We build weed-mapping and spot-spraying kits and sell them, ready to fly, to farm contractors. We need a folding electric quadcopter to fit them to. Two people drive it to a field in a van, unfold it, change packs between flights and replace damaged parts there. Most of our kits weigh 9 kg; the heaviest weighs 15 kg. Contractors already own the battery packs.

| Target | Value |
|---|---|
| Heaviest kit | 15 kg, half on each bar |
| Take-off mass | 35 kg at most |
| Hover with 9 kg | 22 min |
| Packs, two | 44.4 V, 16 Ah, 4.3 kg, 224 × 163 × 86 mm; the handle at one end starts 8 mm above the base |
| Kit hangs from | two level 25 mm round bars, 224 mm between centres |
| Clear height under each bar | 250 mm |
| Kit supply | pack voltage, 10 A, XT60 |
| Span with rotors | 2.5 m at most |
| Folded, without tools | inside a 1.0 m circle, 650 mm high |
| Landing | rough soil, 3 g, two legs first |
| Weather | −20 to 50 °C, dust, spray mist |
| Volume | 100 a year |
| Cost to build, without packs | EUR 8,000 |
| Tooling | EUR 60,000 |

The maker is a light-machinery firm with its own machining, sheet metal, welding, printing and electronics assembly. It buys castings, forgings, mouldings, extrusions, composites, rubber, springs and finishing from regular suppliers.

## Design

## What 35 kg asks of the rotors

At 35 kg the rotors lift 343 N. Four 840 mm propellers sweep 2.2 m², so the ideal power is 343^1.5 / √(2 × 1.225 × 2.2) = 2.7 kW. With a propeller efficiency of 0.65 and 0.86 for motor and controller, that is 4.9 kW, or 110 A at 44.4 V. Each pack gives 55 A through its XT90 plug. That plug's 90 A is a short-time rating, so its heating in a long hover has to be tested.

I estimate hover at 2,650 rpm. At 3,600 rpm the lift is 343 × (3,600 / 2,650)² = 630 N, about 160 N a rotor. That is the load case for the arms.

Each motor needs 1,050 W / 277 rad/s = 3.8 N m in hover. From its size I rate the bought stator and magnet ring at 4.8 N m lasting, below the 8.3 N m of its listed 100 A; 130 A gives 10.8 N m peak. Full thrust takes about 7 N m, so it is for bursts only.

## Folding long arms round a small body

| Choice | Option | At the brief's limits | Result |
|---|---|---|---|
| Propeller | 700 mm | 840 / 700 = 1.2, so 20% more hover power | loses |
| | 840 mm | about 2,260 mm span, 150 mm between the closest tips | taken, but too small to leave a reserve |
| Arm fold | downward | a 468 mm arm from a hinge 389 mm up hits the ground | loses |
| | radial arms, swung 90° | motor 538 mm from the centre, so over 1.0 m across | loses |
| | arms 189 mm beside the centre | motor 376 mm from the centre, about 880 mm across in all | taken |
| Packs | in the body | 86 mm packs, 52 mm between the plates | loses |
| | under the body | take the kit's room | loses |
| | on a tray above | lift out upward | taken |

The offset arms have a price. Each arm's 160 N × 0.468 m = 75 N m becomes 1.4 kN in each main plate, whose centres are 54 mm apart. These forces run 189 mm off centre, so they twist the two plates in opposite directions. Four side panels carry this as shear: about 1.4 kN each over 2 × 320 mm, or 2 MPa, and about 4 MPa in the one with connector windows. Each panel has five M3 screws along each edge.

## One latch for four arms

A strut joins each arm to one ring on the top plate. Swinging the ring 62° folds all four arms by 85°. A sprung bolt locks the ring in either position. It alone keeps the arms from folding in flight, so its hold under vibration and full yaw must be proved before the first one. In steady hover the side loads of the two clockwise rotors cancel those of the other two through the ring. Heels on the arm roots meet the hinge blocks and set the open position.

The tray stands 35 mm above the top plate, so ring and struts move beneath it.

Each hinge pin runs in two flanged bushes whose middles are 35 mm apart. They take 75 / 0.035 = 2.1 kN each, or 31 MPa on a 10 × 7 mm bore, which steel-backed PTFE bears easily: it stands about 250 MPa at rest.

The arm tube is 40 × 1.2 mm. Where it leaves the root clamp the bending is 160 × 0.34 = 54 N m, or 40 MPa.

Large slow rotors yaw weakly. Each motor therefore leans 2.5° about its arm, alternately. In hover this adds 86 N × sin 2.5° × 0.68 m = 2.6 N m to each rotor's 3.8 N m of reaction.

## Blades that rock and fold

In forward flight the advancing blade lifts more. A rigid hub would pass that moment to the shaft once a turn, so the yoke rocks on a 5 mm pin, about 5° each way. Two rubber bumpers centre it.

Each blade pulls 0.11 kg × 0.166 m × (377 rad/s)² = 2.6 kN at 3,600 rpm. It turns on a steel sleeve clamped between the jaws by an M5 bolt, so the bolt can be tight while the blade folds.

## Where the money goes

To hold the cost limit, plates, arms and gear are aluminium and not carbon. It is cut and drilled in-house, but it is heavier. My budget is 20.8 kg ready to fly: airframe 10.6, packs 8.6, gear 1.6. In aluminium I estimate 23.2 kg, still to be weighed. Most flights carry 9 kg and stay under 35 kg, but with 15 kg the drone itself may weigh only 20.0 kg. It must lose 3.2 kg, plus whatever the changes to blades and arms below add. Carbon plates and tubes come first but save only about 1.4 kg; where the rest comes from, and what it all costs, is still open.

The blades, 800 a year in two hands, have a twisted shape that would be slow to machine, so they get the moulding tools. Our moulder allows walls up to 4.5 mm, and the blade's neck is 13 mm thick. A core of the same nylon is moulded first and the blade fuses over it.

| Pieces | Material | Process, and what it asks |
|---|---|---|
| Main plates, hatch, folding ring | 6061-T6 | laser; flat, edges chamfered |
| Pack tray | 5052-H32, 2 mm | laser and bend; an alloy that bends |
| Root fittings, motor mounts | 6061-T6 | extruded, then milled; one section along the tube |
| Hinge blocks, side panels | 6061-T6 | milled; rounded inner corners |
| Yokes, pedestals | 7075-T6 | milled |
| Stator carriers, bell caps | 6061-T6 | turned, then milled; bearing or shaft seats in one chucking |
| Hinge and rocking pins; motor shafts | stainless 420; 303 | turned |
| Arm and gear tubes | 6061-T6 | sawn, drilled; arms also slotted |
| Gear joints, saddles, masts, covers | ASA | printed; a flat to stand on |
| Blades and cores | PA6-GF30 | moulded; drafted root |
| Seals, straps; mats | EPDM; foam | laser cut |

## Gear that is also the payload rack

The two long top rails are the 25 mm bars that the kits need. Legs splay 17° to feet 421 mm apart, and skids tie the feet.

A welded frame would lose temper at the joints and could not be repaired in a field. Moulded joints would need four tools for 200 of each shape a year. Printed joints with M6 cross bolts let one tube be changed.

With a 15 kg kit at 3 g on the two legs of one long side, each takes 38.2 × 9.81 × 3 / 2 = 560 N. The feet stand 99 mm outside the long rail, so its end takes 560 × (224 + 99) / 224 = 810 N. At one end it overhangs its nearest saddle by 78 mm: 63 N m on 614 mm³ is 103 MPa. Six wire-lock pins release the whole gear.

## Leads through a moving hinge

Power and CAN leads pass beside the hinge pin, run inside the tube and come out at the controller under the motor. A slit rubber seal closes each hinge block. An XT90 plug behind each side panel parts the arm's power leads.

Kits plug into three XT60 outlets or one hanging lead, each fused at 15 A. The autopilot has two 5 V supplies. The satellite receiver and compass stand on a mast behind the packs.

## Assembly and service

1. Hinge blocks, saddles, sensor mast and electronics go on the lower plate.
2. The top plate follows with trusses, pillars and latch, then the ring.
3. Arms come complete with motor and hub. They are pinned and plugged in before the side panels close the body.
4. Gear, struts, tray, packs and blades come last.

In service, a blade is one bolt and nut, but the two blades of a rotor are balanced as a pair and are changed together. An arm is a hinge pin, a strut screw, a power plug behind a side panel and two signal plugs under the hatch. The hatch opens over the power board, but it lies under the pack tray, so packs and tray come off first.

## Check against the brief

| Target | Verdict |
|---|---|
| 15 kg within 35 kg | missed: 35.8 kg at budget, about 38.2 kg as estimated; 11.8 kg fits |
| 22 min with 9 kg | missed: 32.2 kg needs 4.3 kW; 1,421 Wh lasts 20 min with nothing left in reserve; at 3.2 kg less, 3.7 kW gives 23 min. To land with a fifth of the charge left, 1,421 Wh × 0.8 / 22 min allows 3.1 kW, which takes 840 × 3.7 / 3.1 = 1,000 mm propellers on longer arms. They fill the 2.5 m span with about 50 mm between tips and ask 3.8 × 1,000 / 840 = 4.5 of the motor's 4.8 N m at 35 kg, so tip gap, motor heat and fold must be checked first. None of this counts the kit's own draw, up to 44.4 V × 10 A = 0.44 kW; if the buyer wants it within the 22 min, 1,000 mm can't keep that reserve and more mass must come off |
| Packs | to be tested: 0.5 mm play at each end, but the end stop is also only 0.5 mm below the handle, so it must be lowered if the foam mat settles; the buyer must confirm the XT90 plugs |
| Payload bars | met: 25 mm, 224 mm apart; 7.5 kg at 3 g is 221 N, at most 221 × 78 / 614 = 28 MPa of the 240 MPa yield |
| Clear height | met: 286 mm under the lock pins' bails |
| Kit supply | to be tested: a 10 A fuse would be good for only about 7.5 A without end, so each outlet has a 15 A fuse, good for 15 × 0.75 = 11 A; fuses, wires and board must be tried together at a steady 10 A in 50 °C |
| Span | met: about 2,260 mm |
| Folded | met: about 880 mm, 582 mm high, no tools |
| Landing at 3 g | to be tested: the rail's 103 MPa is below the 240 MPa yield, but the soil's side drag on the legs has to be worked out, and printed joints and saddles need drops |
| Weather | to be tested: pack charge at −20 °C, motors and controllers at 50 °C, seals and open motors in dust and mist |
| Cost and tooling | not costed; served by aluminium, printed joints and moulding only the blades. Parts, labour, moulds and extrusion dies must be priced before tools are ordered |

Weak spots:

- **Blade fatigue.** I estimate 37 MPa at the pivot hole's edge in a 35 kg hover and 60 MPa at full speed. Moist nylon endures 35 to 40 MPa. Conditioned blades must be spin-tested before flight. A thrown blade can kill, so the core must become metal, with its own eye to carry the pull; its grip in the nylon has to be worked out.
- **Height sensor.** It hangs to 193 mm above the ground on the centre line, so kits must straddle it. The buyer has yet to say whether they can; if not, the sensor must move.
- **Compass.** It is about 150 mm from the nearest power lead and needs checking at full current.
- **Stopping.** The radio's kill command needs the autopilot, and the pack plugs lie between the rotors. A hand-held stop on its own radio link therefore cuts all four controllers, so that nobody reaches between turning rotors for a plug. Its receiver sits under the lower plate, and its stop line runs beside the CAN wires. It cuts on command only, as a lost link must not drop the drone. Once given, the cut must hold until the packs are unplugged, even if the button is let go or the link is lost, or the rotors could restart beside a hand. The cut, its hold, and its range with a kit hung, must be tested before the first flight.

## Too heavy, and blades not yet fit to spin

The model that follows doesn't yet have the lighter parts, the metal blade cores or the larger propellers. The blade cores and the hover time hold up its release altogether, and so does the hand-held stop until it is tested; the weight holds it up for kits above 11.8 kg, and the test of the outlets for kits that draw 10 A all the time. The other open tests and the costing come before release too.

design.py (build123d, millimetres) builds the pieces and their assembly, and ends with product, the parts list, where each made piece names the folder of its shop programs. Its other words: bodies: what moves as one, the first standing still; joins: how the copies of a body hold; joints: a tree, each at 0 in the pose drawn; stops: copies that meet at the end of a range; loops: pins that close a linkage; springs: their two ends; cables: drawn only; order: each copy with the way it comes from, and how far; show: about six seconds of the product at work; bends: pressed aside as the other moves; carries: the load of its use; yearly: how many are made in a year; spec: the ratings, loads, sizes and flows of such a product; drives: what moves each axis; tools: tool points with their payload; balances: it walks, flies, swims or balances. Part 1 of 4:

FILE: design.py
"""Folding heavy-lift quadcopter for crop work, on a tall tube landing gear."""

import math

from build123d import *


# ---------------------------------------------------------------- layout
MOTOR_R = 707.5
ARM_OFFSET = 189  # each arm runs this far beside the centre, as a pinwheel
HINGE_X = 214
ARM_Z = 389
ARM_RISE = 4
MOTOR_CANT = 2.5  # the motors lean about their arms, alternately, to help yaw
FOLD = 85
GEAR_TURN = 45
DECK_TURN = math.degrees(math.asin(ARM_OFFSET / MOTOR_R))
ARM_REACH = math.sqrt(MOTOR_R**2 - ARM_OFFSET**2) - HINGE_X
BOOM_LEN = ARM_REACH / math.cos(math.radians(ARM_RISE))
HUB_ANGLE = (0, -26, 9, 37)
HUB_ROCK = (-0.3, 0, -1, -1.2)
BLADE_SWING = ((0, 0), (0, 0), (7, -3), (-34, -32))

# ---------------------------------------------------------------- threads and fits
PITCH = {3: 0.5, 4: 0.7, 5: 0.8, 6: 1}
CLEAR = {3: 3.4, 4: 4.5, 5: 5.5, 6: 6.6}
SUNK_HEAD = {4: 8.96, 5: 11.2}
TAPPING_PILOT = 2.3
INSERT_D, INSERT_L = 5, 8
LEAD_IN = 0.4
EDGE_BREAK = 0.3  # on the cut edges of plates, panels, tray and folding ring
RUN_PLAY = 0.04
PRESS = 0.04
END_GAP = 0.5  # the motor shaft stays this far short of its retainer, which clamps the bearings
CLINCH_D, CLINCH_L = 4.2, 4  # M3 self-clinching standoff
GLUE_GAP = 0.06
PRINT_PLAY = 0.4

# ---------------------------------------------------------------- body
DECK_HALF = 188
PLATE_T = 2
DECK_GAP = 52
FLOOR_Z = ARM_Z - DECK_GAP / 2
ROOF_Z = ARM_Z + DECK_GAP / 2
BELLY_Z = FLOOR_Z - PLATE_T
TOP_Z = ROOF_Z + PLATE_T
HATCH_WAY, HATCH_R, HATCH_LAP, HATCH_T, GASKET_T = 146, 8, 14, 1, 3  # the power board passes the opening
HATCH_Z = ROOF_Z + CLINCH_L
COLUMN_D, COLUMN_TAP = 10, 12

BLOCK_BACK, BLOCK_FACE, BLOCK_OUT, BLOCK_IN = -56, DECK_HALF - HINGE_X, -21, 26
BLOCK_R, EAR_R = 2, 12
BLOCK_SCREWS = ((-50, -15), (-50, 20), (-33, 1))
BLOCK_TAP = 9.5
BLOCK_WINDOW_Y, BLOCK_WINDOW_W, BLOCK_WINDOW_H, BLOCK_WALL = 13, 18, 24, 4  # an XT90 plug passes
FORK_LEAD_IN, WINDOW_LEAD_IN = 1.5, 0.8
MILL_R, SMALL_MILL_R = 5.5, 3.2
LINER_T, LINER_WALL, LINER_SQUEEZE, SEAL_SQUEEZE = 6, 2, 0.2, 0.6
POWER_LEAD, SIGNAL_LEAD, POWER_LEAD_Z, SIGNAL_LEAD_Y, SEAL_SLIT = 5, 2.5, 6.5, 3, 0.4
HINGE_D, HINGE_BUSH = 10, (10, 12, 7, 18, 1)  # bore, seat, length, flange, flange thickness
CAP_D, CAP_T, PIN_HEAD_T, CAP_TAP = 19, 3, 2, 11
PIN_FLOAT = 0.3  # the cap seats on the pin's end, so that its screw can't pinch the ears
SPANNER_HOLE, SPANNER_R = 2, 7  # a face spanner holds the pin
LUG_OUT, LUG_IN = 20, 13
EAR_IN = LUG_OUT + HINGE_BUSH[4] + 0.1

PANEL_FACE, PANEL_T, PANEL_PLAY = 185.5, 2, 0.3
PANEL_FROM, PANEL_TO = BLOCK_IN - ARM_OFFSET + PANEL_PLAY, HINGE_X + BLOCK_BACK - PANEL_PLAY
PANEL_SCREW_X, PANEL_SCREW_Y, PANEL_TAP = 179, range(-156, 153, 77), 7.5
PANEL_BACK, PANEL_BOSS = 175.5, (8, 10)
RECESS_TIP, RECESS_FROM, RECESS_TO, RECESS_H, RECESS_DEPTH, RECESS_NOSE = -80, -36, 144, 42, 5, 9
WINDOWS, WINDOW_H = ((-25, 31), (68, 121)), 24
BEZELS, BEZEL_H, BEZEL_R, BEZEL_DEPTH = ((-35, 43), (62, 135)), 29, 5, 0.5
IO_FACE, IO_FROM, IO_TO, IO_H, BOARD_T = 168.5, -37, 136, 40, 1.6
IO_SCREW_Y, IO_SCREW_DZ = (-31, 38, 130), 8
IO_FRAME_H, IO_FRAME_T, IO_BLIND_WINDOW = 31, PANEL_FACE - RECESS_DEPTH - PANEL_T - IO_FACE, (43, 64)
OUTLET_Y, FUSE_Y = (-19, 7, 25), (-10, -2, 16)
SIGNAL_AT = ((77, 6), (84, 6), (91, 6), (100, 6), (109, 6), (77, -6), (84, -6), (91, -6), (100, -6))
XT60, XT90, MINI_FUSE, JST_GH = (8.2, 15.6, 15.5), (11, 22, 17), (3.8, 11, 14), (4.25, 8.25, 4.2)
FUSE_HOLDER, BOOT_L = (6.7, 16, 7.4), 6
SOCKET_AT, SOCKET_TOP = ((-166, -82), (-166, -128)), TOP_Z + 2.5
SOCKET_FLANGE, SOCKET_PITCH, SOCKET_DROP = (17, 40, 4), 32, 12
STUB_AT, STUB_D, STUB_H, SMA_D = (-176, 142), 15, 15, 6.35
GNSS_AT, GNSS_Z, GNSS_D, GNSS_H = (112, 158), 524, 60, 16  # behind the packs and level with their tops
GNSS_MAST, GNSS_FLANGE, GNSS_SEAT, GNSS_SCREW_R = (22, 10), (46, 10), (50, 3), 17
WHIP_AT, WHIP_TURN, WHIP_LEN, WHIP_D = (-166, 116), 176, 112, 3
PAYLOAD_LEAD_AT, PAYLOAD_PLUG_AT, GROMMET_D = (144, -163), (166, -178, 232), 10
ARM_PLUG_AT, ARM_PLUG_TURN = (112, -124), -42
POWER_BOARD, POWER_HOLES, STANDOFF_H = (140, 140, 2), (124, 124), 8
# wire pads, plus and minus, and plugs on the power board
ESC_PADS, PACK_PADS = ((28, -59), (42, -59)), ((-59, 15), (-59, 29), (-59, 1), (-59, -13))
OUTLET_PADS, PAYLOAD_PADS = ((-18, -60), (-6, -60)), ((60, -26), (60, -18.2))
ARM_SIGNAL_AT, ARM_LAMP_AT, PILOT_PLUG_AT, SENSOR_PLUG_AT, SENSOR_WAY = (24, -44), (36, -44), (0, 48), (14, 2.5), 10
SOCKET_PLUG_AT, BACKUP_PLUG_AT, RADIO_PLUG_AT = (2.8, -60), (13, -60), (3, -45)
BOARD_R, BOARD_HOLE, WIRE_HOLES = 3, 3.2, (4.4, 3.75, 2.5)
XT60_PIN, XT60_PITCH, FUSE_PIN, FUSE_PITCH = 4.5, 7.2, 1.8, (3.4, 9.9)  # XT60 sockets and holders for mini blade fuses
FEED_Y, FEED_DZ, HARNESS_Y = 47, 6, 58  # wire pads and plug behind the connector board
AUTOPILOT_AT, AUTOPILOT, PAD_T = (0, 108), (84, 44, 26), 6
RADIO_AT, RADIO, RADIO_PITCH = (-122, 20), (32, 58, 14), 44
STOP_AT, STOP_RECEIVER, STOP_PLUG_AT = (95, 5), (40, 28, 14), (58, 5)  # glued under the lower plate, outside the metal body; its lead rises through a hole

# ---------------------------------------------------------------- folding ring, struts and latch
RING_OUT, RING_IN, RING_T, RING_Z = 168, 143, 4, TOP_Z + 4
RING_PIN_R, RING_SLOT_R = 160, 152
GUIDE_D, GUIDE_NECK, GUIDE_PLAY, RING_FLOAT = 16, 9, 0.2, 0.4
GUIDE_SLEEVE_D, GUIDE_SLEEVE_BORE, GUIDE_SLACK = 7, 4.2, 0.1
POST_X, STRUT_Z, STRUT_LEN, STRUT_D, STRUT_BORE = 119, 434, 305, 6, 3.1
ROD_END_D, ROD_END_T, ROD_END_REACH, ROD_END_TAP, BALL_D, BALL_W = 12, 4.5, 21, 10, 7.94, 6
STUD_L, RING_SPACER_D = 30, 10
LATCH_ANGLE, LATCH_R, LATCH_TRAVEL, LATCH_Z = -35, 170, 5, RING_Z + RING_T / 2
LATCH_L, LATCH_W, LATCH_H, LATCH_FOOT_W, LATCH_FOOT_H, LATCH_FOOT_R, LATCH_SCREW_Y = 26, 13, 14, 26, 7, 3, 9.5
LATCH_BORE, LATCH_DEPTH, LATCH_PISTON, LATCH_STOP_D, LATCH_STEM = 8, 22, 10, 5.4, 4
NOSE_D, NOSE_L, NOTCH_PLAY, STEM_HOLE = 6.5, 6, 0.4, 4.3
KNOB_D, KNOB_L, KNOB_GRIP = 11, 11, 7
SPRING_D, SPRING_WIRE, SPRING_COILS, SPRING_FREE = 7, 0.6, 5, 16.5
SPRING_FITTED = LATCH_DEPTH - LATCH_PISTON

# ---------------------------------------------------------------- arm
TUBE_D, TUBE_WALL, TUBE_FROM = 40, 1.2, 21
SLEEVE_R, CLAMP_BORE, SLIT = 22.5, 40.05, 1.5
CLAMP_EAR_W, CLAMP_SCREW_R, CLAMP_EAR_R = 13, 26, 5.5
ROOT_FROM, ROOT_TO, ROOT_SHOULDER, ROOT_HOLE = -29, 129, 17, 28
ROOT_RINGS, ROOT_WINDOW_H = ((ROOT_SHOULDER, 34), (63, 77), (114, ROOT_TO)), 32
ROOT_SCREWS = tuple((a + b) / 2 for a, b in ROOT_RINGS)
HEEL_W = 7
RIB_W, RIB_TOP, POST_W, POST_FOOT, POST_TAP = 8, 36, 8, 13, 7
POST_H = STRUT_Z - BALL_W / 2 - ARM_Z
MOUNT_HALF, MOUNT_RINGS, MOUNT_HOLE = 40.5, (-35, 0, 35), 38
TRAY_HALF, CHANNEL_HALF, MOUNT_UNDER, CHANNEL_Z, MOUNT_TOP = 21, 17.2, 17, 23, 41
MOTOR_HOLES, MOTOR_LUG_R, MOTOR_LUG_Z, MOTOR_Z = 25, 5.5, 34, 47
FLANGE_FROM, FLANGE_TO, FLANGE_HALF = 30, 50, 31
ESC_FROM, ESC_TO, ESC_H, ESC_SCREW = -78, 22, 16, (0, 30)
LAMP_SCREW, TONGUE_L = (36, 27.5), 12
LAMP_BROW, LAMP_CROWN, LENS_Z, LENS_TILT = (63, 24), 58, 7, 17
LENS_W, LENS_R, LENS_H, LENS_WALL, LENS_SEAT, LAMP_BOARD_W, LAMP_WAY = 31, 6, 11, 1.5, 3.6, 30, 16
COVER_FROM, COVER_TO, COVER_WALL, COVER_HUMP_W, COVER_HUMP, COVER_TAIL = -148, -98, 1.8, 25, (26.5, 31), 12
TUBE_SLOT_X, TUBE_SLOT, LOCATING_HOLE, LOCATING_PAD = -122, (42, 19), 3.1, (23.5, 7)
ROOT_LOCATING = {1: ROOT_SCREWS[1], -1: ROOT_SCREWS[2]}  # the screw that sets the lean, for each hand of rotor

# ---------------------------------------------------------------- motor: heights over the tube's axis
BEARING = (15, 28, 7)  # 6902, sealed, clearance C3
BEARING_Z, BEARING_SEAT, JOURNAL = (51, 73), 28.02, 15.005  # the outer rings slip in, the inner ones are pressed on
SPACER_BORE, SPACER_END, SPACER_COLLAR = 15.5, 19, 24
PRELOAD_SPRING, PRELOAD_ROOM, PRELOAD_WAVES = (23, 27.6, 0.3), 1.5, 3  # bore, outside, strip; its fitted height
CARRIER_D, CARRIER_T, CARRIER_STEP_D, TOWER_D, TOWER_BORE = 82, 7, 65, 34, 25
TOWER_TOP = BEARING_Z[1] + BEARING[2]
VENT_D, VENT_R, VENTS = 11, 22.7, 10
PHASE_NOTCH_X, PHASE_NOTCH_W, PHASE_PITCH = -34, 22, 5.5
STATOR_D, STATOR_BORE, STACK_Z, STACK, SLOTS, END_TURN = 94, 62, 60, 16, 36, 4
AIR_GAP, POLES = 0.5, 42
CAN_D, CAN_WALL, CAN_FROM, CAN_TO = 104, 1.5, 54, 82
BELL_UNDER, BELL_TOP, BELL_CROWN_D, BELL_RIM = 84, 91, 88, 5
RIM_VENT_Z, RIM_VENT_H, RIM_VENT_R, RIM_VENT_END, RIM_VENT_ARC = 83, 3, 60.5, 25, 20
SKIRT_FROM, SKIRT_PRESS = 76.5, 0.08  # the magnet ring is shrunk on, with retaining compound
SPOKES, SPOKE_W, BELL_HUB_R, BELL_WINDOW_R = 8, 5, 22, 48.5
SHAFT_SEAT, SHAFT_HEAD_T, SHAFT_HOLLOW = 16, 2.5, (10, 22)

# ---------------------------------------------------------------- rocking hub and blades
PEDESTAL_D, PEDESTAL_T, PEDESTAL_SCREW_R = 42, 4, 16
TOWER_L, TOWER_W, TOWER_R = 16, 18, 3
FLARE_W, FLARE_FROM, FLARE_TO = 26, 101, 117
ROCK_Z, ROCK_D, ROCK_BUSH = 152, 5, (5, 7, 5, 11, 1)
TOWER_SLOT, TOWER_SLOT_Z, TOWER_EYE, TOWER_EYE_Z = (6.5, 22), 111, 8, 137.5
BUMPER_D, BUMPER_Z, BUMPER_SQUEEZE = 7, 128.5, 0.6
BUMPER_ROOM, BUMPER_WEB = 8.2, 3  # a bumper stands on each side of a solid web, in a pocket with room to bulge
YOKE_FROM, YOKE_TO, YOKE_W, YOKE_WAIST, YOKE_END_R, YOKE_EAR_R, YOKE_EAR_FOOT = 120, 146, 30, 21, 10.5, 6, 15
YOKE_WINDOW = (22, TOWER_W + 2 * ROCK_BUSH[4] + 0.2)
YOKE_OPENING_Z, YOKE_OPENING_H = 133, 12
ROCK_HEAD, SPLIT_PIN_D, SPLIT_PIN_Y, ROCK_PIN_L = (8, 1.5), 1.2, 15.7, 33.5
BOLT_R, BLADE_Z, ROOT_T = 43, 132, 12
ROOT_R, ROOT_LEN = 18, 27  # the eye of the blade's root, between the jaws
BOLT_HOLE, JAW_SLOPE = 5.1, (5, 3.5)
PIVOT_BUSH, PIVOT_CORD, PIVOT_FLOAT = (12, 14, 6, 20, 1), 1.3, 0.2  # two bushes, and an O-ring between them for friction
JAW_DRAW = 0.1  # the sleeve slips in this much short, and the bolt draws the jaws onto it
JAW_FROM = BLADE_Z - ROOT_T / 2 - PIVOT_BUSH[4]
JAW_GAP = ROOT_T + 2 * PIVOT_BUSH[4] + PIVOT_FLOAT + JAW_DRAW
JAW_LEAD_IN, JAW_FLARE = 2.5, 22
# radius, leading edge (y, z), trailing edge (y, z), thickness, camber: an 840 mm propeller, without the droop of its own weight
BLADE_ROWS = (
    (55, 17.2, 0, -17.2, 0, 11, 0),
    (68, 17.8, 1, -18.4, -0.6, 13, 0),
    (82, 18.5, 3.7, -21.5, -5.8, 11.2, 0.5),
    (104, 23, 6.5, -32, -16, 8.6, 1.5),
    (135, 28, 7.2, -42, -21.5, 6.2, 2.2),
    (170, 28.5, 7.2, -42.5, -17, 4.6, 2.6),
    (210, 27.5, 6.6, -41, -11.5, 4.3, 2.8),
    (250, 25.5, 5.9, -38, -7.3, 4, 2.7),
    (290, 23, 5.1, -34.5, -4.4, 3.3, 2.5),
    (330, 20, 4.1, -30, -2.8, 2.8, 2.2),
    (362, 16.5, 3.2, -25.5, -2, 2.4, 1.8),
    (390, 12, 2.4, -20.5, -1.3, 2, 1.3),
    (408, 7, 1.7, -16, -0.7, 1.8, 0.8),
    (420, 1, 1, -12, -0.3, 1.5, 0.4),
)
AIRFOIL = ((0, 0), (0.03, 0.42), (0.1, 0.77), (0.3, 1), (0.55, 0.84), (0.8, 0.45), (1, 0))
EDGE_LAND, ROOT_LAND, ROOT_DRAFT = 0.8, 2.4, 8
# Root and shank are solid, and too thick for one shot: a core of the same nylon is moulded first, and the blade fuses over it
# for the first rows of the blade: where on the chord the core begins and ends, and its thickness
CORE_SECTIONS = ((0.12, 0.86, 3.8), (0.1, 0.84, 4.4), (0.08, 0.82, 4.4), (0.06, 0.78, 3.8), (0.11, 0.66, 2.4), (0.2, 0.5, 1.4))
CORE_R, CORE_T, CORE_PIP_D, CORE_PIPS = 15, 4.2, 3, ((14, 0), (112, 10), (112, -6))  # the pips and the pivot hole place it in the second mould

# ---------------------------------------------------------------- pack tray
TRAY_Z, PACK, PACK_PLAY = 452, (224, 163, 86), 0.5
PACK_V = (PACK[1] + PACK_PLAY) / 2
RAIL_V = 2 * PACK_V + PACK_PLAY / 2
MAT, MAT_RIM = (200, 150, 4), 14
RAIL_Z = TRAY_Z + PLATE_T
PACK_Z = RAIL_Z + MAT[2]
HANDLE_Z, HANDLE_H, HANDLE_W, HANDLE_OUT, PACK_LEAD = 8, 24, 124, 74, (-58, 50)
SEAM, LID_SEAM_Z, CAP_SEAMS, HANDLE_RIM, HANDLE_DIP = 1, 75, (-66, 100), 3, (70, 4)
STOP_W, STOP_H = 60, 13.5
TRAY_WINDOW, TRAY_WINDOW_AT = (70, 40), ((-50, 24), (50, 24), (-50, 118), (50, 118))
RAIL_L, RAIL_LEG, RAIL_T, RAIL_SCREW_V = 250, 15, 3, 175
RAIL_WINDOW_PITCH, RAIL_WINDOW_W, RAIL_WINDOW_H, RAIL_WINDOW_Z = 30, 22, 9, 4
RAIL_END_CUT = (18, 10)
RAIL_WINDOW_U = (-105, *range(-60, 61, RAIL_WINDOW_PITCH // 2), 105)
TRUSS_FROM, TRUSS_TO, TRUSS_POSTS, TRUSS_T, TRUSS_BAR, TRUSS_TAP = -36, 130, (6, 78), 6, 6, 8
RAIL_SCREW_U = (-TRUSS_POSTS[0], -TRUSS_POSTS[1], TRUSS_POSTS[1])
PILLAR_D, PILLAR_AT, PILLAR_TAP = 20, 78, 10
STRAP_W, STRAP_TAIL_W, STRAP_T, STRAP_U, STRAP_BEND = 26, 13, 2, 62, 4
STRAP_SHOULDER, STRAP_SLOTS, STRAP_SLOT = 26, (0.3, 0.5, 0.7), (8, 3)
STRAP_PINCH = 0.8  # in use a strap is stretched, and hooked by the slot that draws it tight
STUD_U, STUD_Z, STUD_D, STUD_NECK, STUD_WASHER = 82, 464, 6, 2, (3.2, 9, 1)

# ---------------------------------------------------------------- landing gear
GEAR_U, GEAR_V, GEAR_Z, LEG_SPLAY = 190, 112, 340, 17
PIPE_D, PIPE_WALL, JOINT_R, JOINT_FLAT, BOLT_SPOT = 25, 1.5, 17.5, 16, 14
FOOT_Z = JOINT_R
LEG_LEN = (GEAR_Z - FOOT_Z) / math.cos(math.radians(LEG_SPLAY))
FOOT_V = GEAR_V + LEG_LEN * math.sin(math.radians(LEG_SPLAY))
# each socket: where its tube ends, its bolt and its mouth, from the joint's centre
CORNER_SOCKETS = {"leg": (15, 31, 48), "cross": (15, 47, 58), "long": (15, 28, 47.8)}
FOOT_SOCKETS = {"leg": (19, 36, 50), "cross": (19, 30, 44), "long": (15, 39, 52)}
SOCKET_STEP, MOUTH_R = {"leg": 0.4, "cross": 0.2, "long": 0}, 2
FENDER_WASHER = (6.4, 18, 1.6)
SADDLE_U, SADDLE_L, SADDLE_W, SADDLE_Z, SADDLE_SCREW_V = (-112, 36, 134), 16, 36, 318, 12
LOCK_PIN_D, LOCK_HOLE, LOCK_PIN_HALF, LOCK_HEAD_D, BAIL_D, BAIL_HALF, BAIL_DROP = 6, 6.3, 28, 10, 2.2, 22, 37
LOCK_PIN_Z = GEAR_Z - PIPE_D / 2 - LOCK_PIN_D / 2 - 0.1
MAST_NECK = (19, 16)  # the lower end is thick for its screw
MAST_D, MAST_WALL, MAST_L, MAST_FLANGE, MAST_SCREW_R = 32, 3.2, 125, (56, 10), 22
POD_D, POD_FROM, POD_TO, POD_FLOOR, POD_SCREW_Z = 36, 206, 258, 6, 244
SENSOR_D, SENSOR_OUT, SENSOR_L = 16, 13, 45
RECEIVER, RECEIVER_FLAT, RECEIVER_DROP, RECEIVER_LEDGE = (9, 16, 40), 9.5, 95, 2  # the control receiver stands in the plastic mast, clear of the metal body
MAST_LEADS = ((1.7, 0), (-1, 1.6), (-1, -1.5))  # sensor lead, receiver lead and coaxial lead, side by side in the mast's grommet

LOW = (Align.CENTER, Align.CENTER, Align.MIN)
HIGH = (Align.CENTER, Align.CENTER, Align.MAX)
UP, DOWN = (0, 0, 1), (0, 0, -1)


# ================================================================ geometry that follows from the sizes
def polar(radius, angle):
    return radius * math.cos(math.radians(angle)), radius * math.sin(math.radians(angle))


def spun(point, angle):
    c, s = polar(1, angle)
    return point[0] * c - point[1] * s, point[0] * s + point[1] * c


def ring_pin_angle(fold):
    """Where a strut holds its pin on the ring when its arm is folded so far."""
    dx, dy = polar(POST_X, fold)
    x, y = HINGE_X + dx, dy - ARM_OFFSET
    reach = math.hypot(x, y)
    return math.degrees(math.atan2(y, x) + math.acos((reach**2 + RING_PIN_R**2 - STRUT_LEN**2) / (2 * reach * RING_PIN_R)))


PIN_ANGLE = ring_pin_angle(0)
RING_SWING = ring_pin_angle(FOLD) - PIN_ANGLE
GUIDE_ANGLE = PIN_ANGLE + 45 + RING_SWING / 2
RING_PINS = [polar(RING_PIN_R, PIN_ANGLE + 90 * k) for k in range(4)]
COLUMNS = [polar(RING_SLOT_R, GUIDE_ANGLE + 90 * k) for k in range(4)]
HATCH_SCREWS = [spun(((HATCH_WAY + HATCH_LAP) / 2, y), 90 * k) for k in range(4) for y in (0, (HATCH_WAY + HATCH_LAP) / 2)]
PANEL_SCREWS = [spun((PANEL_SCREW_X, y), 90 * k) for k in range(4) for y in PANEL_SCREW_Y]
GNSS_SCREWS = [polar(GNSS_SCREW_R, 30 + 120 * k) for k in range(3)]
MAST_SCREWS = [polar(MAST_SCREW_R, 120 * k) for k in range(3)]
PEDESTAL_SCREWS = [polar(PEDESTAL_SCREW_R, 45 + 90 * k) for k in range(4)]
MOTOR_SCREWS = [spun((MOTOR_HOLES, MOTOR_HOLES), 90 * k) for k in range(4)]
PILLARS = [spun((PILLAR_AT, PILLAR_AT), 90 * k) for k in range(4)]
STANDOFFS = [(a * POWER_HOLES[0] / 2, b * POWER_HOLES[1] / 2) for a in (1, -1) for b in (1, -1)]
SOCKET_SCREWS = [(x, y + s * SOCKET_PITCH / 2) for x, y in SOCKET_AT for s in (1, -1)]
RADIO_SCREWS = [(RADIO_AT[0], RADIO_AT[1] + s * RADIO_PITCH / 2) for s in (1, -1)]
SADDLES = [(s * u, -s * GEAR_V) for s in (1, -1) for u in SADDLE_U]
SADDLE_SCREWS = [(u, v + s * SADDLE_SCREW_V) for u, v in SADDLES for s in (1, -1)]
TRUSS_SCREWS = [(s * u, -s * RAIL_SCREW_V) for s in (1, -1) for u in TRUSS_POSTS]
RAIL_SCREWS = [(s * u, s * RAIL_SCREW_V) for s in (1, -1) for u in RAIL_SCREW_U]
LATCH_SCREWS = [(LATCH_L / 2, s * LATCH_SCREW_Y) for s in (1, -1)]
GEAR_ON_DECK = GEAR_TURN - DECK_TURN
LATCH_ON_DECK = LATCH_ANGLE - DECK_TURN
LENS_X = LAMP_BROW[0] - (LAMP_BROW[1] - LENS_Z) * math.tan(math.radians(LENS_TILT))
LENS_PLANE = Plane((LENS_X, 0, LENS_Z), x_dir=(0, 1, 0), z_dir=(polar(1, -LENS_TILT)[0], 0, polar(1, -LENS_TILT)[1]))
LEVEL = Plane.XY.rotated((0, ARM_RISE, 0))  # the level plane, seen from a piece that rises with the arm
ROCK_LEVER = ROCK_Z - YOKE_FROM - WINDOW_LEAD_IN
ROCK_STOP = math.degrees(math.acos(TOWER_L / 2 / math.hypot(YOKE_WINDOW[0] / 2, ROCK_LEVER)) - math.atan2(ROCK_LEVER, YOKE_WINDOW[0] / 2))
BLADE_STOP = math.degrees(math.atan2(YOKE_W / 2, YOKE_WAIST - BOLT_R) - math.asin(ROOT_R / math.hypot(YOKE_W / 2, YOKE_WAIST - BOLT_R)))


# ================================================================ features that many pieces share
def facing(at, normal):
    return Plane(at, z_dir=normal).location


def drill(at, along, d, depth):
    with Locations(facing(at, along)):
        Cylinder(d / 2, depth, align=LOW, mode=Mode.SUBTRACT)


def tap(at, along, d, depth):
    """A blind thread, with the core hole that runs on under it."""
    drill(at, along, d, depth)
    drill(at, along, d - PITCH[d], depth + 2 * PITCH[d])


def countersink(at, along, d, depth):
    with Locations(facing(at, along)):
        Cone(d / 2, d / 2 - depth, depth, align=LOW, mode=Mode.SUBTRACT)


def lead_in(at, along, d):
    countersink(at, along, d + 2 * LEAD_IN, LEAD_IN + 0.1)


def turned(outside, inside=()):
    """Revolves a profile of (diameter, z) points, both lists rising in z."""
    inside = inside or ((0, outside[0][1]), (0, outside[-1][1]))
    with BuildSketch(Plane.XZ) as profile:
        Polygon(*[(d / 2, z) for d, z in (*outside, *reversed(inside))], align=None)
    revolve(profile.sketch, Axis.Z)


def barrel(d, low, high, edge=LEAD_IN):
    return (d - 2 * edge, low), (d, low + edge), (d, high - edge), (d - 2 * edge, high)


def tangent(point, radius, side):
    """Where a line from the point touches a circle about the origin."""
    return polar(radius, math.degrees(math.atan2(point[1], point[0]) + side * math.acos(radius / math.hypot(*point))))


# ================================================================ body
def block_plan():
    with BuildSketch() as plan:
        with BuildLine():
            outer, inner = (BLOCK_FACE, BLOCK_OUT), (BLOCK_FACE, BLOCK_IN)
            a, b = tangent(outer, EAR_R, 1), tangent(inner, EAR_R, -1)
            Polyline(b, inner, (BLOCK_BACK, BLOCK_IN), (BLOCK_BACK, BLOCK_OUT), outer, a)
            ThreePointArc(a, (EAR_R, 0), b)
        make_face()
        fillet(plan.vertices().group_by(Axis.X)[0].sort_by(Axis.Y)[0], BLOCK_R)
    return plan.sketch


def block_window():
    with BuildSketch(Plane.YZ.offset(BLOCK_BACK)) as window:
        with Locations((BLOCK_WINDOW_Y, 0)):
            RectangleRounded(BLOCK_WINDOW_W, BLOCK_WINDOW_H, MILL_R)
    return window.sketch


def block_pocket():
    """The arm's leads bow into it as the arm folds."""
    with BuildSketch(Plane.YZ.offset(BLOCK_FACE)) as pocket:
        with Locations(((BLOCK_IN + BLOCK_OUT) / 2, 0)):
            RectangleRounded(BLOCK_IN - BLOCK_OUT - 2 * BLOCK_WALL, BLOCK_WINDOW_H, MILL_R)
    return pocket.sketch


def make_hinge_block():
    half = ((BLOCK_FACE, EAR_IN), (EAR_R - FORK_LEAD_IN, EAR_IN), (EAR_R + FORK_LEAD_IN, EAR_IN + 2 * FORK_LEAD_IN))
    with BuildPart() as block:
        extrude(block_plan(), DECK_GAP / 2, both=True)
        with BuildSketch(Plane.XZ):  # the gap between the ears
            Polygon(*[(x, -z) for x, z in half], *reversed(half), align=None)
        extrude(amount=2 * BLOCK_IN, both=True, mode=Mode.SUBTRACT)
        extrude(block_window(), BLOCK_FACE - BLOCK_BACK, mode=Mode.SUBTRACT)
        extrude(block_pocket(), BLOCK_BACK + LINER_T - BLOCK_FACE, mode=Mode.SUBTRACT)
        chamfer(block.faces().filter_by(Plane.YZ).sort_by(Axis.X)[-1].inner_wires().edges(), WINDOW_LEAD_IN)
        drill((0, 0, DECK_GAP / 2), DOWN, HINGE_D, DECK_GAP)
        lead_in((0, 0, DECK_GAP / 2), DOWN, HINGE_D)
        for side in (1, -1):
            for x, y in BLOCK_SCREWS:
                tap((x, y, side * DECK_GAP / 2), (0, 0, -side), 4, BLOCK_TAP)
    return block.part


def make_cable_seal():
    """Shuts the window of a hinge block once the plug has passed; the leads go in through its slits."""
    with BuildPart() as seal:
        with BuildSketch():
            RectangleRounded(BLOCK_WINDOW_W + 2 * SEAL_SQUEEZE, BLOCK_WINDOW_H + 2 * SEAL_SQUEEZE, MILL_R + SEAL_SQUEEZE)
            for radius, start, d in ((POWER_LEAD_Z, 90, POWER_LEAD), (SIGNAL_LEAD_Y, 0, SIGNAL_LEAD)):
                with PolarLocations(radius, 2, start):
                    Circle(d / 2, mode=Mode.SUBTRACT)
                    Rectangle(BLOCK_WINDOW_H, SEAL_SLIT, align=(Align.MIN, Align.CENTER), mode=Mode.SUBTRACT)
        extrude(amount=LINER_T)
    return seal.part


def make_cable_liner():
    """Rubber edge guard in the mouth of a root fitting."""
    return sleeve(ROOT_HOLE - 2 * LINER_WALL, ROOT_HOLE + 2 * LINER_SQUEEZE, LINER_T)


PIN_END = -DECK_GAP - 2 * PLATE_T - PIN_FLOAT
HINGE_PIN = ((HINGE_D - RUN_PLAY - 1.6, PIN_END), (HINGE_D - RUN_PLAY, PIN_END + 0.8), (HINGE_D - RUN_PLAY, 0), (CAP_D, 0), (CAP_D, PIN_HEAD_T - 0.8), (CAP_D - 1.6, PIN_HEAD_T))


def make_hinge_pin():
    with BuildPart() as pin:
        turned(HINGE_PIN)
        tap((0, 0, PIN_END), UP, 4, CAP_TAP)
        for side in (1, -1):
            drill((side * SPANNER_R, 0, 0), UP, SPANNER_HOLE, PIN_HEAD_T)
    return pin.part


END_CAP = barrel(CAP_D, 0, CAP_T)


def make_end_cap():
    with BuildPart() as cap:
        turned(END_CAP)
        drill((0, 0, 0), UP, CLEAR[4], CAP_T)
        countersink((0, 0, CAP_T), DOWN, SUNK_HEAD[4], (SUNK_HEAD[4] - 4) / 2)
    return cap.part


def deck_plan():
    """The outline of both main plates, with the holes that they share."""
    ear = block_plan()
    with BuildSketch() as plan:
        Rectangle(2 * DECK_HALF, 2 * DECK_HALF)
        for k in range(4):
            with Locations(Rot(0, 0, 90 * k) * Pos(HINGE_X, -ARM_OFFSET)):
                add(ear)
                Circle(HINGE_D / 2 + 0.2, mode=Mode.SUBTRACT)
                with Locations(*BLOCK_SCREWS):
                    Circle(CLEAR[4] / 2, mode=Mode.SUBTRACT)
        with Locations(*COLUMNS):
            Circle(CLEAR[4] / 2, mode=Mode.SUBTRACT)
        with Locations(*PANEL_SCREWS):
            Circle(CLEAR[3] / 2, mode=Mode.SUBTRACT)
    return plan.sketch


def make_lower_plate():
    outline = deck_plan()
    with BuildPart() as plate:
        with BuildSketch():
            add(outline)
            with Locations(*[spun(at, GEAR_ON_DECK) for at in SADDLE_SCREWS], *MAST_SCREWS):
                Circle(CLEAR[4] / 2, mode=Mode.SUBTRACT)
            with Locations(*STANDOFFS, *RADIO_SCREWS):
                Circle(CLEAR[3] / 2, mode=Mode.SUBTRACT)
            with Locations((0, 0), PAYLOAD_LEAD_AT, STOP_AT):
                Circle(GROMMET_D / 2, mode=Mode.SUBTRACT)
            with Locations(WHIP_AT):
                Circle(SMA_D / 2 + 0.1, mode=Mode.SUBTRACT)
        extrude(amount=PLATE_T)
    return plate.part


def make_top_plate():
    outline = deck_plan()
    with BuildPart() as plate:
        with BuildSketch():
            add(outline)
            RectangleRounded(HATCH_WAY, HATCH_WAY, HATCH_R, mode=Mode.SUBTRACT)
            with Locations(*[spun(at, GEAR_ON_DECK) for at in PILLARS]):
                Circle(CLEAR[4] / 2, mode=Mode.SUBTRACT)
            with Locations(*[spun(at, GEAR_ON_DECK) for at in TRUSS_SCREWS], *[spun((LATCH_R + x, y), LATCH_ON_DECK) for x, y in LATCH_SCREWS], *SOCKET_SCREWS):
                Circle(CLEAR[3] / 2, mode=Mode.SUBTRACT)
            with Locations(*HATCH_SCREWS):
                Circle(CLINCH_D / 2, mode=Mode.SUBTRACT)
            with Locations(*SOCKET_AT):
                Rectangle(XT90[0] + 2.6, XT90[1] + 2.6, mode=Mode.SUBTRACT)
            with Locations(STUB_AT):
                Circle(SMA_D / 2 + 0.1, mode=Mode.SUBTRACT)
            with Locations(GNSS_AT):
                Circle(GROMMET_D / 2, mode=Mode.SUBTRACT)
                with Locations(*GNSS_SCREWS):
                    Circle(CLEAR[4] / 2, mode=Mode.SUBTRACT)
        extrude(amount=PLATE_T)
    return plate.part


def hatch_plan(hole):
    with BuildSketch() as plan:
        RectangleRounded(HATCH_WAY + 2 * HATCH_LAP, HATCH_WAY + 2 * HATCH_LAP, HATCH_R)
        with Locations(*HATCH_SCREWS):
            Circle(hole / 2, mode=Mode.SUBTRACT)
    return plan.sketch


def make_hatch():
    with BuildPart() as hatch:
        extrude(hatch_plan(CLEAR[3]), HATCH_T)
    return hatch.part


def make_hatch_gasket():
    """Closed-cell foam, squeezed by a third when the hatch lies on its standoffs."""
    outline = hatch_plan(CLEAR[4])
    with BuildPart() as gasket:
        with BuildSketch():
            add(outline)
            RectangleRounded(HATCH_WAY, HATCH_WAY, HATCH_R, mode=Mode.SUBTRACT)
        extrude(amount=GASKET_T)
    return gasket.part


def make_receiver_mast():
    (d, bore), (flange, foot), (seat, rim), top = GNSS_MAST, GNSS_FLANGE, GNSS_SEAT, GNSS_Z - TOP_Z
    over_grommet = (bore + 6, 0), (bore + 6, 2), (bore, 6)
    with BuildPart() as mast:
        turned(((flange, 0), (flange, foot), (d + 6, foot), (d, foot + 3), (d, top - rim - 0.6 * (seat - d)), (seat, top - rim), (seat, top)), (*over_grommet, (bore, top)))
        for x, y in GNSS_SCREWS:
            drill((x, y, 0), UP, INSERT_D, foot)
    return mast.part


COLUMN = barrel(COLUMN_D, 0, DECK_GAP)
PILLAR = barrel(PILLAR_D, 0, TRAY_Z - TOP_Z)


def make_column():
    with BuildPart() as column:
        turned(COLUMN)
        tap((0, 0, 0), UP, 4, COLUMN_TAP)
        tap((0, 0, DECK_GAP), DOWN, 4, COLUMN_TAP)
    return column.part


def recess():
    """The arrow-headed recess in the face of a side panel."""
    high, nose = RECESS_H / 2, RECESS_NOSE
    with BuildSketch(Plane.YZ.offset(PANEL_FACE)) as outline:
        with Locations((0, DECK_GAP / 2)):
            Polygon((RECESS_TIP, 0), (RECESS_FROM, -high), (RECESS_TO - nose, -high), (RECESS_TO, nose - high), (RECESS_TO, high - nose), (RECESS_TO - nose, high), (RECESS_FROM, high), align=None)
        fillet(outline.vertices(), RECESS_DEPTH + SMALL_MILL_R)
    return outline.sketch


PANEL_WALL = Plane.YZ.offset(PANEL_FACE - PANEL_T)


def panel_bosses():
    with BuildSketch(PANEL_WALL) as bosses:
        with Locations(*[(y, z) for y in PANEL_SCREW_Y for z in (PANEL_BOSS[1] / 2, DECK_GAP - PANEL_BOSS[1] / 2)]):
            Rectangle(*PANEL_BOSS)
    return bosses.sketch


def panel_pad():
    """What stands behind the wall: the back of the recess, and the feet of the bosses."""
    bosses, high, end = PANEL_WALL.to_local_coords(panel_bosses()), RECESS_H / 2, PANEL_SCREW_Y[-1] + PANEL_BOSS[0] / 2
    with BuildSketch(PANEL_WALL) as pad:
        with Locations((0, DECK_GAP / 2)):
            Polygon((RECESS_TIP + RECESS_DEPTH, 0), (RECESS_FROM, -high), (end, -high), (end, high), (RECESS_FROM, high), align=None)
        add(bosses)
        fillet([v for v in pad.vertices() if abs(abs(v.Y - DECK_GAP / 2) - high) < 1e-6 and RECESS_FROM + 1 < v.X < end - 1], SMALL_MILL_R)
    return pad.sketch


def panel_outline():
    with BuildSketch(PANEL_WALL) as outline:
        with Locations((PANEL_FROM, 0)):
            Rectangle(PANEL_TO - PANEL_FROM, DECK_GAP, align=Align.MIN)
    return outline.sketch


def panel_windows():
    with BuildSketch(Plane.YZ.offset(PANEL_BACK)) as windows:
        for a, b in WINDOWS:
            with Locations(((a + b) / 2, DECK_GAP / 2)):
                RectangleRounded(b - a, WINDOW_H, SMALL_MILL_R)
    return windows.sketch


def panel_bezels():
    with BuildSketch(Plane.YZ.offset(PANEL_FACE - RECESS_DEPTH)) as bezels:
        for a, b in BEZELS:
            with Locations(((a + b) / 2, DECK_GAP / 2)):
                RectangleRounded(b - a, BEZEL_H, BEZEL_R)
    return bezels.sketch


def make_side_panel():
    """The shear web between the plates, which the pinwheel's thrust would twist against each other."""
    inward = (-1, 0, 0)
    with BuildPart() as panel:
        extrude(panel_outline(), PANEL_T)
        extrude(panel_pad(), RECESS_DEPTH, inward)
        extrude(panel_bosses(), PANEL_FACE - PANEL_T - PANEL_BACK, inward)
        loft([recess(), offset(recess(), -RECESS_DEPTH, mode=Mode.PRIVATE).translate((-RECESS_DEPTH, 0, 0))], ruled=True, mode=Mode.SUBTRACT)
        for y in PANEL_SCREW_Y:
            tap((PANEL_SCREW_X, y, 0), UP, 3, PANEL_TAP)
            tap((PANEL_SCREW_X, y, DECK_GAP), DOWN, 3, PANEL_TAP)
    return panel.part


PANEL_HOLES = [(PANEL_BACK, y, DECK_GAP / 2 + side * IO_SCREW_DZ) for y in IO_SCREW_Y for side in (1, -1)]


def make_connector_panel():
    plain = make_side_panel()
    with BuildPart() as panel:
        add(plain)
        extrude(panel_bezels(), -BEZEL_DEPTH, mode=Mode.SUBTRACT)
        extrude(panel_windows(), PANEL_FACE - PANEL_BACK, mode=Mode.SUBTRACT)
        for at in PANEL_HOLES:
            drill(at, (1, 0, 0), CLEAR[3], PANEL_FACE - PANEL_BACK)
    return panel.part


def make_connector_frame():
    """Walls in the panel's windows as far as the board; it is sealed to both with silicone."""
    with BuildPart() as frame:
        with BuildSketch():
            RectangleRounded(IO_TO - IO_FROM, IO_FRAME_H, BOARD_R)
            for a, b in (*WINDOWS, IO_BLIND_WINDOW):
                with Locations(((a + b) / 2 - IO_MIDDLE, 0)):
                    RectangleRounded(b - a, WINDOW_H, SMALL_MILL_R, mode=Mode.SUBTRACT)
            with Locations(*IO_HOLES):
                Circle((3 + 1.5 * PRINT_PLAY) / 2, mode=Mode.SUBTRACT)
        extrude(amount=IO_FRAME_T)
    return frame.part


def bare_board(length, width, thickness, corner, *holes):
    """holes: pairs of a diameter and its centres."""
    with BuildPart() as board:
        with BuildSketch():
            RectangleRounded(length, width, corner)
            for d, centres in holes:
                with Locations(*centres):
                    Circle(d / 2, mode=Mode.SUBTRACT)
        extrude(amount=thickness)
    return board.part


def pin_pairs(centres, pitch):
    return [(x, y + side * pitch / 2) for x, y in centres for side in (1, -1)]


IO_MIDDLE = (IO_FROM + IO_TO) / 2
IO_HOLES = [(y - IO_MIDDLE, side * IO_SCREW_DZ) for y in IO_SCREW_Y for side in (1, -1)]
OUTLETS, FUSES = ([(y - IO_MIDDLE, 0) for y in row] for row in (OUTLET_Y, FUSE_Y))
FEED_PADS = [(FEED_Y - IO_MIDDLE, side * FEED_DZ) for side in (-1, 1)]


def make_power_board():
    heavy = [*PACK_PADS, *[spun(pad, 90 * k) for pad in ESC_PADS for k in range(4)]]
    wires = zip(WIRE_HOLES, (heavy, OUTLET_PADS, PAYLOAD_PADS))
    return bare_board(*POWER_BOARD, BOARD_R, (BOARD_HOLE, STANDOFFS), (SENSOR_WAY, [(0, 0)]), *wires)


def make_connector_board():
    legs = [(x + side * FUSE_PITCH[0] / 2, y) for x, y in FUSES for side in (1, -1)]
    pins = (XT60_PIN, pin_pairs(OUTLETS, XT60_PITCH)), (FUSE_PIN, pin_pairs(legs, FUSE_PITCH[1])), (WIRE_HOLES[1], FEED_PADS)
    return bare_board(IO_TO - IO_FROM, IO_H, BOARD_T, BOARD_R, (BOARD_HOLE, IO_HOLES), *pins)


def make_lamp_board():
    return bare_board(LAMP_BOARD_W, LAMP_BOARD_W, BOARD_T, LENS_R)


def make_damping_pad():
    with BuildPart() as pad:
        with BuildSketch():
            RectangleRounded(AUTOPILOT[0] - 4, AUTOPILOT[1] - 4, 4)
        extrude(amount=PAD_T)
    return pad.part


# ================================================================ folding ring and latch
def make_folding_ring():
    slack = math.degrees(GUIDE_PLAY / RING_SLOT_R)
    with BuildPart() as ring:
        with BuildSketch():
            Circle(RING_OUT)
            Circle(RING_IN, mode=Mode.SUBTRACT)
            for k in range(4):  # the ends of the slots are the stops
                path = Edge.make_circle(RING_SLOT_R, start_angle=GUIDE_ANGLE - RING_SWING + slack + 90 * k, end_angle=GUIDE_ANGLE - slack + 90 * k)
                SlotArc(path, GUIDE_NECK + 2 * GUIDE_PLAY, mode=Mode.SUBTRACT)
            with Locations(*[Rot(0, 0, LATCH_ON_DECK - swing) * Pos(RING_OUT, 0) for swing in (0, RING_SWING)]):
                RectangleRounded(2 * (RING_OUT - LATCH_R + NOSE_L + 1), NOSE_D + NOTCH_PLAY, 0.8, mode=Mode.SUBTRACT)  # notches: open and folded
            with Locations(*RING_PINS):
                Circle(3 / 2, mode=Mode.SUBTRACT)
        extrude(amount=RING_T)
    return ring.part


GUIDE_H = RING_Z - TOP_Z + RING_T + RING_FLOAT
GUIDE_TOP = GUIDE_H - GUIDE_SLACK
RING_GUIDE = (*barrel(GUIDE_D, 0, RING_Z - TOP_Z), (GUIDE_NECK, RING_Z - TOP_Z), (GUIDE_NECK, GUIDE_TOP - LEAD_IN), (GUIDE_NECK - 2 * LEAD_IN, GUIDE_TOP))
GUIDE_SLEEVE = barrel(GUIDE_SLEEVE_D, 0, GUIDE_H, 0.2)


def make_ring_guide():
    with BuildPart() as guide:
        turned(RING_GUIDE)
        drill((0, 0, 0), UP, GUIDE_SLEEVE_D + GUIDE_SLACK, GUIDE_H)
    return guide.part


def make_guide_sleeve():
    """The column's screw clamps this, and not the acetal round it."""
    with BuildPart() as bush:
        turned(GUIDE_SLEEVE)
        drill((0, 0, 0), UP, GUIDE_SLEEVE_BORE, GUIDE_H)
    return bush.part


def make_latch_block():
    base = TOP_Z - LATCH_Z
    with BuildPart() as block:
        with Locations((LATCH_L / 2, 0, base)):
            Box(LATCH_L, LATCH_FOOT_W, LATCH_FOOT_H, align=LOW)
            Box(LATCH_L, LATCH_W, LATCH_H, align=LOW)
        fillet(block.edges().filter_by(Axis.Z).group_by(Axis.Z)[0], LATCH_FOOT_R)
        drill((0, 0, 0), (1, 0, 0), LATCH_BORE, LATCH_DEPTH)
        lead_in((0, 0, 0), (1, 0, 0), LATCH_BORE)
        drill((0, 0, 0), (1, 0, 0), STEM_HOLE, LATCH_L)
        for x, y in LATCH_SCREWS:
            drill((x, y, base), UP, 3, LATCH_FOOT_H)
    return block.part


BOLT_END = LATCH_L + KNOB_GRIP
LATCH_BOLT = (
    (NOSE_D - 1.2, -NOSE_L), (NOSE_D, 0.6 - NOSE_L), (NOSE_D, 0), *barrel(LATCH_BORE - 0.08, 0, LATCH_PISTON), (LATCH_STOP_D, LATCH_PISTON),
    (LATCH_STOP_D, LATCH_DEPTH - LATCH_TRAVEL), (LATCH_STEM - GLUE_GAP, LATCH_DEPTH - LATCH_TRAVEL), (LATCH_STEM - GLUE_GAP, BOLT_END - LEAD_IN), (LATCH_STEM - 2 * LEAD_IN, BOLT_END),
)
LATCH_KNOB = ((KNOB_D - 4, 0), (KNOB_D - 4, KNOB_L / 2 - 2), (KNOB_D, KNOB_L / 2), (KNOB_D, KNOB_L - 1), (KNOB_D - 2, KNOB_L))


def make_latch_bolt():
    with BuildPart() as bolt:
        turned(LATCH_BOLT)
    return bolt.part


def make_latch_knob():
    with BuildPart() as knob:
        turned(LATCH_KNOB)
        drill((0, 0, 0), UP, LATCH_STEM, KNOB_L)
        lead_in((0, 0, 0), UP, LATCH_STEM)
    return knob.part


def make_latch_spring():
    return sleeve(SPRING_D - 2 * SPRING_WIRE, SPRING_D, SPRING_FITTED)

# ================================================================ arm
def root_section():
    """The extruded section of the root fitting: sleeve, clamp ear, pad for the locating screw and rib for the strut post."""
    with BuildSketch() as section:
        Circle(SLEEVE_R)
        Rectangle(CLAMP_SCREW_R + CLAMP_EAR_R, CLAMP_EAR_W, align=(Align.MAX, Align.CENTER))
        Rectangle(*LOCATING_PAD, align=(Align.MIN, Align.CENTER))
        Rectangle(RIB_W, RIB_TOP, align=(Align.CENTER, Align.MIN))
        Circle(ROOT_HOLE / 2, mode=Mode.SUBTRACT)
    return section.sketch


def root_crest():
    """What is cut from the rib: only the strut post stays."""
    post = [spun((POST_X + side * POST_W / 2, POST_H), -ARM_RISE) for side in (-1, 1)]
    foot = ((post[0][0] + post[1][0] - POST_FOOT) / 2 - 1, SLEEVE_R)
    with BuildSketch(Plane.XZ) as crest:
        Polygon((ROOT_FROM, SLEEVE_R), foot, *post, (ROOT_TO, SLEEVE_R), (ROOT_TO + 20, SLEEVE_R), (ROOT_TO + 20, RIB_TOP + 20), (ROOT_FROM, RIB_TOP + 20), align=None)
        fillet(crest.vertices().sort_by_distance((*foot, 0))[0], MILL_R)
    return crest.sketch


def root_windows():
    with BuildSketch(Plane.XZ) as windows:
        for (_, a), (b, _) in zip(ROOT_RINGS, ROOT_RINGS[1:]):
            with Locations(((a + b) / 2, 0)):
                RectangleRounded(b - a, ROOT_WINDOW_H, MILL_R)
    return windows.sketch


def lug_gap():
    with BuildSketch(Plane(LEVEL.origin, LEVEL.x_dir, (0, -1, 0))) as gap:
        with Locations((ROOT_SHOULDER, 0)):
            RectangleRounded(60, 2 * LUG_IN, MILL_R, align=(Align.MAX, Align.CENTER))
    return gap.sketch


def lug_zone():
    with BuildSketch(LEVEL) as zone:
        with Locations((ROOT_SHOULDER, 0)):
            Rectangle(60, 80, align=(Align.MAX, Align.CENTER))
    return zone.sketch


def round_lugs():
    """What is cut away round the lugs; their heel stops the open arm."""
    heel = (BLOCK_FACE, HEEL_W - EAR_R)
    with BuildSketch(LEVEL) as waste:
        add(LEVEL.to_local_coords(lug_zone()))
        Circle(EAR_R, mode=Mode.SUBTRACT)
        Polygon((ROOT_SHOULDER, EAR_R), (0, EAR_R), tangent(heel, EAR_R, -1), heel, (BLOCK_FACE, -EAR_R), (ROOT_SHOULDER, -EAR_R), align=None, mode=Mode.SUBTRACT)
        fillet(waste.vertices().group_by(Axis.X)[-1].sort_by(Axis.Y)[1:3], MILL_R)
    return waste.sketch


def make_root_fitting():
    with BuildPart() as root:
        extrude(Plane.YZ.offset(ROOT_FROM) * root_section(), ROOT_TO - ROOT_FROM)
        for waste in (root_crest(), root_windows(), round_lugs(), lug_gap()):
            extrude(waste, TUBE_D, both=True, mode=Mode.SUBTRACT)
        for side in (1, -1):
            extrude(lug_zone().translate(LEVEL.z_dir * side * LUG_OUT), side * LUG_OUT, LEVEL.z_dir, mode=Mode.SUBTRACT)
        drill((TUBE_FROM, 0, 0), (1, 0, 0), CLAMP_BORE, ROOT_TO)
        lead_in((ROOT_TO, 0, 0), (-1, 0, 0), CLAMP_BORE)
        with Locations((0, -CLAMP_SCREW_R, 0)):
            Box(3 * ROOT_TO, 2 * (CLAMP_SCREW_R - ROOT_HOLE / 2 + 1), SLIT, mode=Mode.SUBTRACT)
        for x in ROOT_SCREWS:
            drill((x, -CLAMP_SCREW_R, 0), UP, CLEAR[3], CLAMP_EAR_W)
            drill((x, -CLAMP_SCREW_R, 0), DOWN, 3, CLAMP_EAR_W)
        for x in ROOT_LOCATING.values():
            drill((x, 0, 0), (0, 1, 0), 3, TUBE_D)
        for side in (1, -1):
            drill((0, 0, 0), LEVEL.z_dir * side, HINGE_BUSH[1], LUG_OUT)
            lead_in(LEVEL.z_dir * side * LUG_OUT, LEVEL.z_dir * -side, HINGE_BUSH[1])
        tap(LEVEL.from_local_coords((POST_X, 0, POST_H)), -LEVEL.z_dir, 3, POST_TAP)
    return root.part


TUBE_LEN = BOOM_LEN + MOUNT_HALF - TUBE_FROM
# along the tube and round it: one hole for the motor mount, and one at the root for each lean
TUBE_HOLES = [(0, 0), *[(x - BOOM_LEN, -hand * MOTOR_CANT) for hand, x in ROOT_LOCATING.items()]]


def tube_slot():
    with BuildSketch() as slot:
        with Locations((TUBE_SLOT_X, 0)):
            RectangleRounded(*TUBE_SLOT, MILL_R)
    return slot.sketch


def make_arm_tube():
    with BuildPart() as tube:
        with BuildSketch(Plane.YZ.offset(MOUNT_HALF)):
            Circle(TUBE_D / 2)
            Circle(TUBE_D / 2 - TUBE_WALL, mode=Mode.SUBTRACT)
        extrude(amount=-TUBE_LEN)
        extrude(tube_slot(), TUBE_D, mode=Mode.SUBTRACT)
        for x, angle in TUBE_HOLES:
            drill((x, 0, 0), (0, *polar(1, angle)), LOCATING_HOLE, TUBE_D)
    return tube.part


def mount_section():
    """The extruded section of the motor mount: clamp ring, controller channel and flanges for the motor lugs."""
    with BuildSketch() as section:
        Circle(SLEEVE_R)
        Rectangle(CLAMP_EAR_W, CLAMP_SCREW_R + CLAMP_EAR_R, align=(Align.CENTER, Align.MAX))
        Rectangle(*LOCATING_PAD, align=(Align.MIN, Align.CENTER))
        with Locations((0, MOUNT_UNDER)):
            Rectangle(2 * TRAY_HALF, MOUNT_TOP - MOUNT_UNDER, align=(Align.CENTER, Align.MIN))
        with Locations((0, FLANGE_FROM)):
            Rectangle(2 * FLANGE_HALF, FLANGE_TO - FLANGE_FROM, align=(Align.CENTER, Align.MIN))
        with Locations((0, CHANNEL_Z)):
            Rectangle(2 * CHANNEL_HALF, FLANGE_TO, align=(Align.CENTER, Align.MIN), mode=Mode.SUBTRACT)
        with Locations((0, MOUNT_TOP)):
            Rectangle(2 * TRAY_HALF, FLANGE_TO, align=(Align.CENTER, Align.MIN), mode=Mode.SUBTRACT)
        Circle(MOUNT_HOLE / 2, mode=Mode.SUBTRACT)
    return section.sketch


def motor_lugs(side):
    with BuildSketch(LEVEL.offset(MOTOR_LUG_Z)) as lugs:
        with Locations((0, side * (TRAY_HALF - 1))):
            Rectangle(2 * MOUNT_HALF + 20, 2)
        with Locations(*[(x, side * (MOTOR_HOLES - MOTOR_LUG_R)) for x in (MOTOR_HOLES, -MOTOR_HOLES)]):
            SlotCenterToCenter(2 * MOTOR_LUG_R, 2 * MOTOR_LUG_R, rotation=90)
        fillet([v for v in lugs.vertices() if abs(abs(v.Y) - TRAY_HALF) < 1e-6 and abs(v.X) < MOUNT_HALF], SMALL_MILL_R)
        Rectangle(4 * MOUNT_HALF, 2 * TRAY_HALF, mode=Mode.SUBTRACT)
    return lugs.sketch


def round_rings():
    """What is cut away between and below the three clamp rings, whose ears are round."""
    with BuildSketch(Plane.XZ) as waste:
        for a, b in zip(MOUNT_RINGS, MOUNT_RINGS[1:]):
            with Locations(((a + b) / 2, MOUNT_UNDER)):
                RectangleRounded(b - a - 2 * CLAMP_EAR_R, 1.5 * TUBE_D, MILL_R, align=(Align.CENTER, Align.MAX))
        with Locations((0, -CLAMP_SCREW_R)):
            Rectangle(3 * MOUNT_HALF, TUBE_D, align=(Align.CENTER, Align.MAX))
        with Locations(*[(x, -CLAMP_SCREW_R) for x in MOUNT_RINGS]):
            Circle(CLAMP_EAR_R, mode=Mode.SUBTRACT)
    return waste.sketch


def make_motor_mount():
    with BuildPart() as mount:
        extrude(Plane.YZ * mount_section(), MOUNT_HALF, both=True)
        with Locations((0, TRAY_HALF + 10, FLANGE_FROM - 1), (0, -TRAY_HALF - 10, FLANGE_FROM - 1)):
            Box(2 * MOUNT_HALF, 20, FLANGE_TO, align=LOW, mode=Mode.SUBTRACT)
        for side in (1, -1):  # four level lugs are all that stays of the flanges
            extrude(motor_lugs(side), MOTOR_Z - MOTOR_LUG_Z)
        extrude(round_rings(), TUBE_D, both=True, mode=Mode.SUBTRACT)
        drill((-MOUNT_HALF, 0, 0), (1, 0, 0), CLAMP_BORE, 2 * MOUNT_HALF)
        lead_in((-MOUNT_HALF, 0, 0), (1, 0, 0), CLAMP_BORE)
        Box(2 * MOUNT_HALF, SLIT, TUBE_D, align=HIGH, mode=Mode.SUBTRACT)
        for x in MOUNT_RINGS:
            drill((x, 0, -CLAMP_SCREW_R), (0, 1, 0), CLEAR[3], CLAMP_EAR_W)
            drill((x, 0, -CLAMP_SCREW_R), (0, -1, 0), 3, CLAMP_EAR_W)
        drill((0, 0, 0), (0, 1, 0), 3, TUBE_D)
        for x, z in (ESC_SCREW, LAMP_SCREW):
            drill((x, -TRAY_HALF, z), (0, 1, 0), CLEAR[3], 2 * TRAY_HALF)
        for x, y in MOTOR_SCREWS:
            drill(LEVEL.from_local_coords((x, y, MOTOR_LUG_Z)), LEVEL.z_dir, CLEAR[4], MOTOR_Z - MOTOR_LUG_Z)
    return mount.part
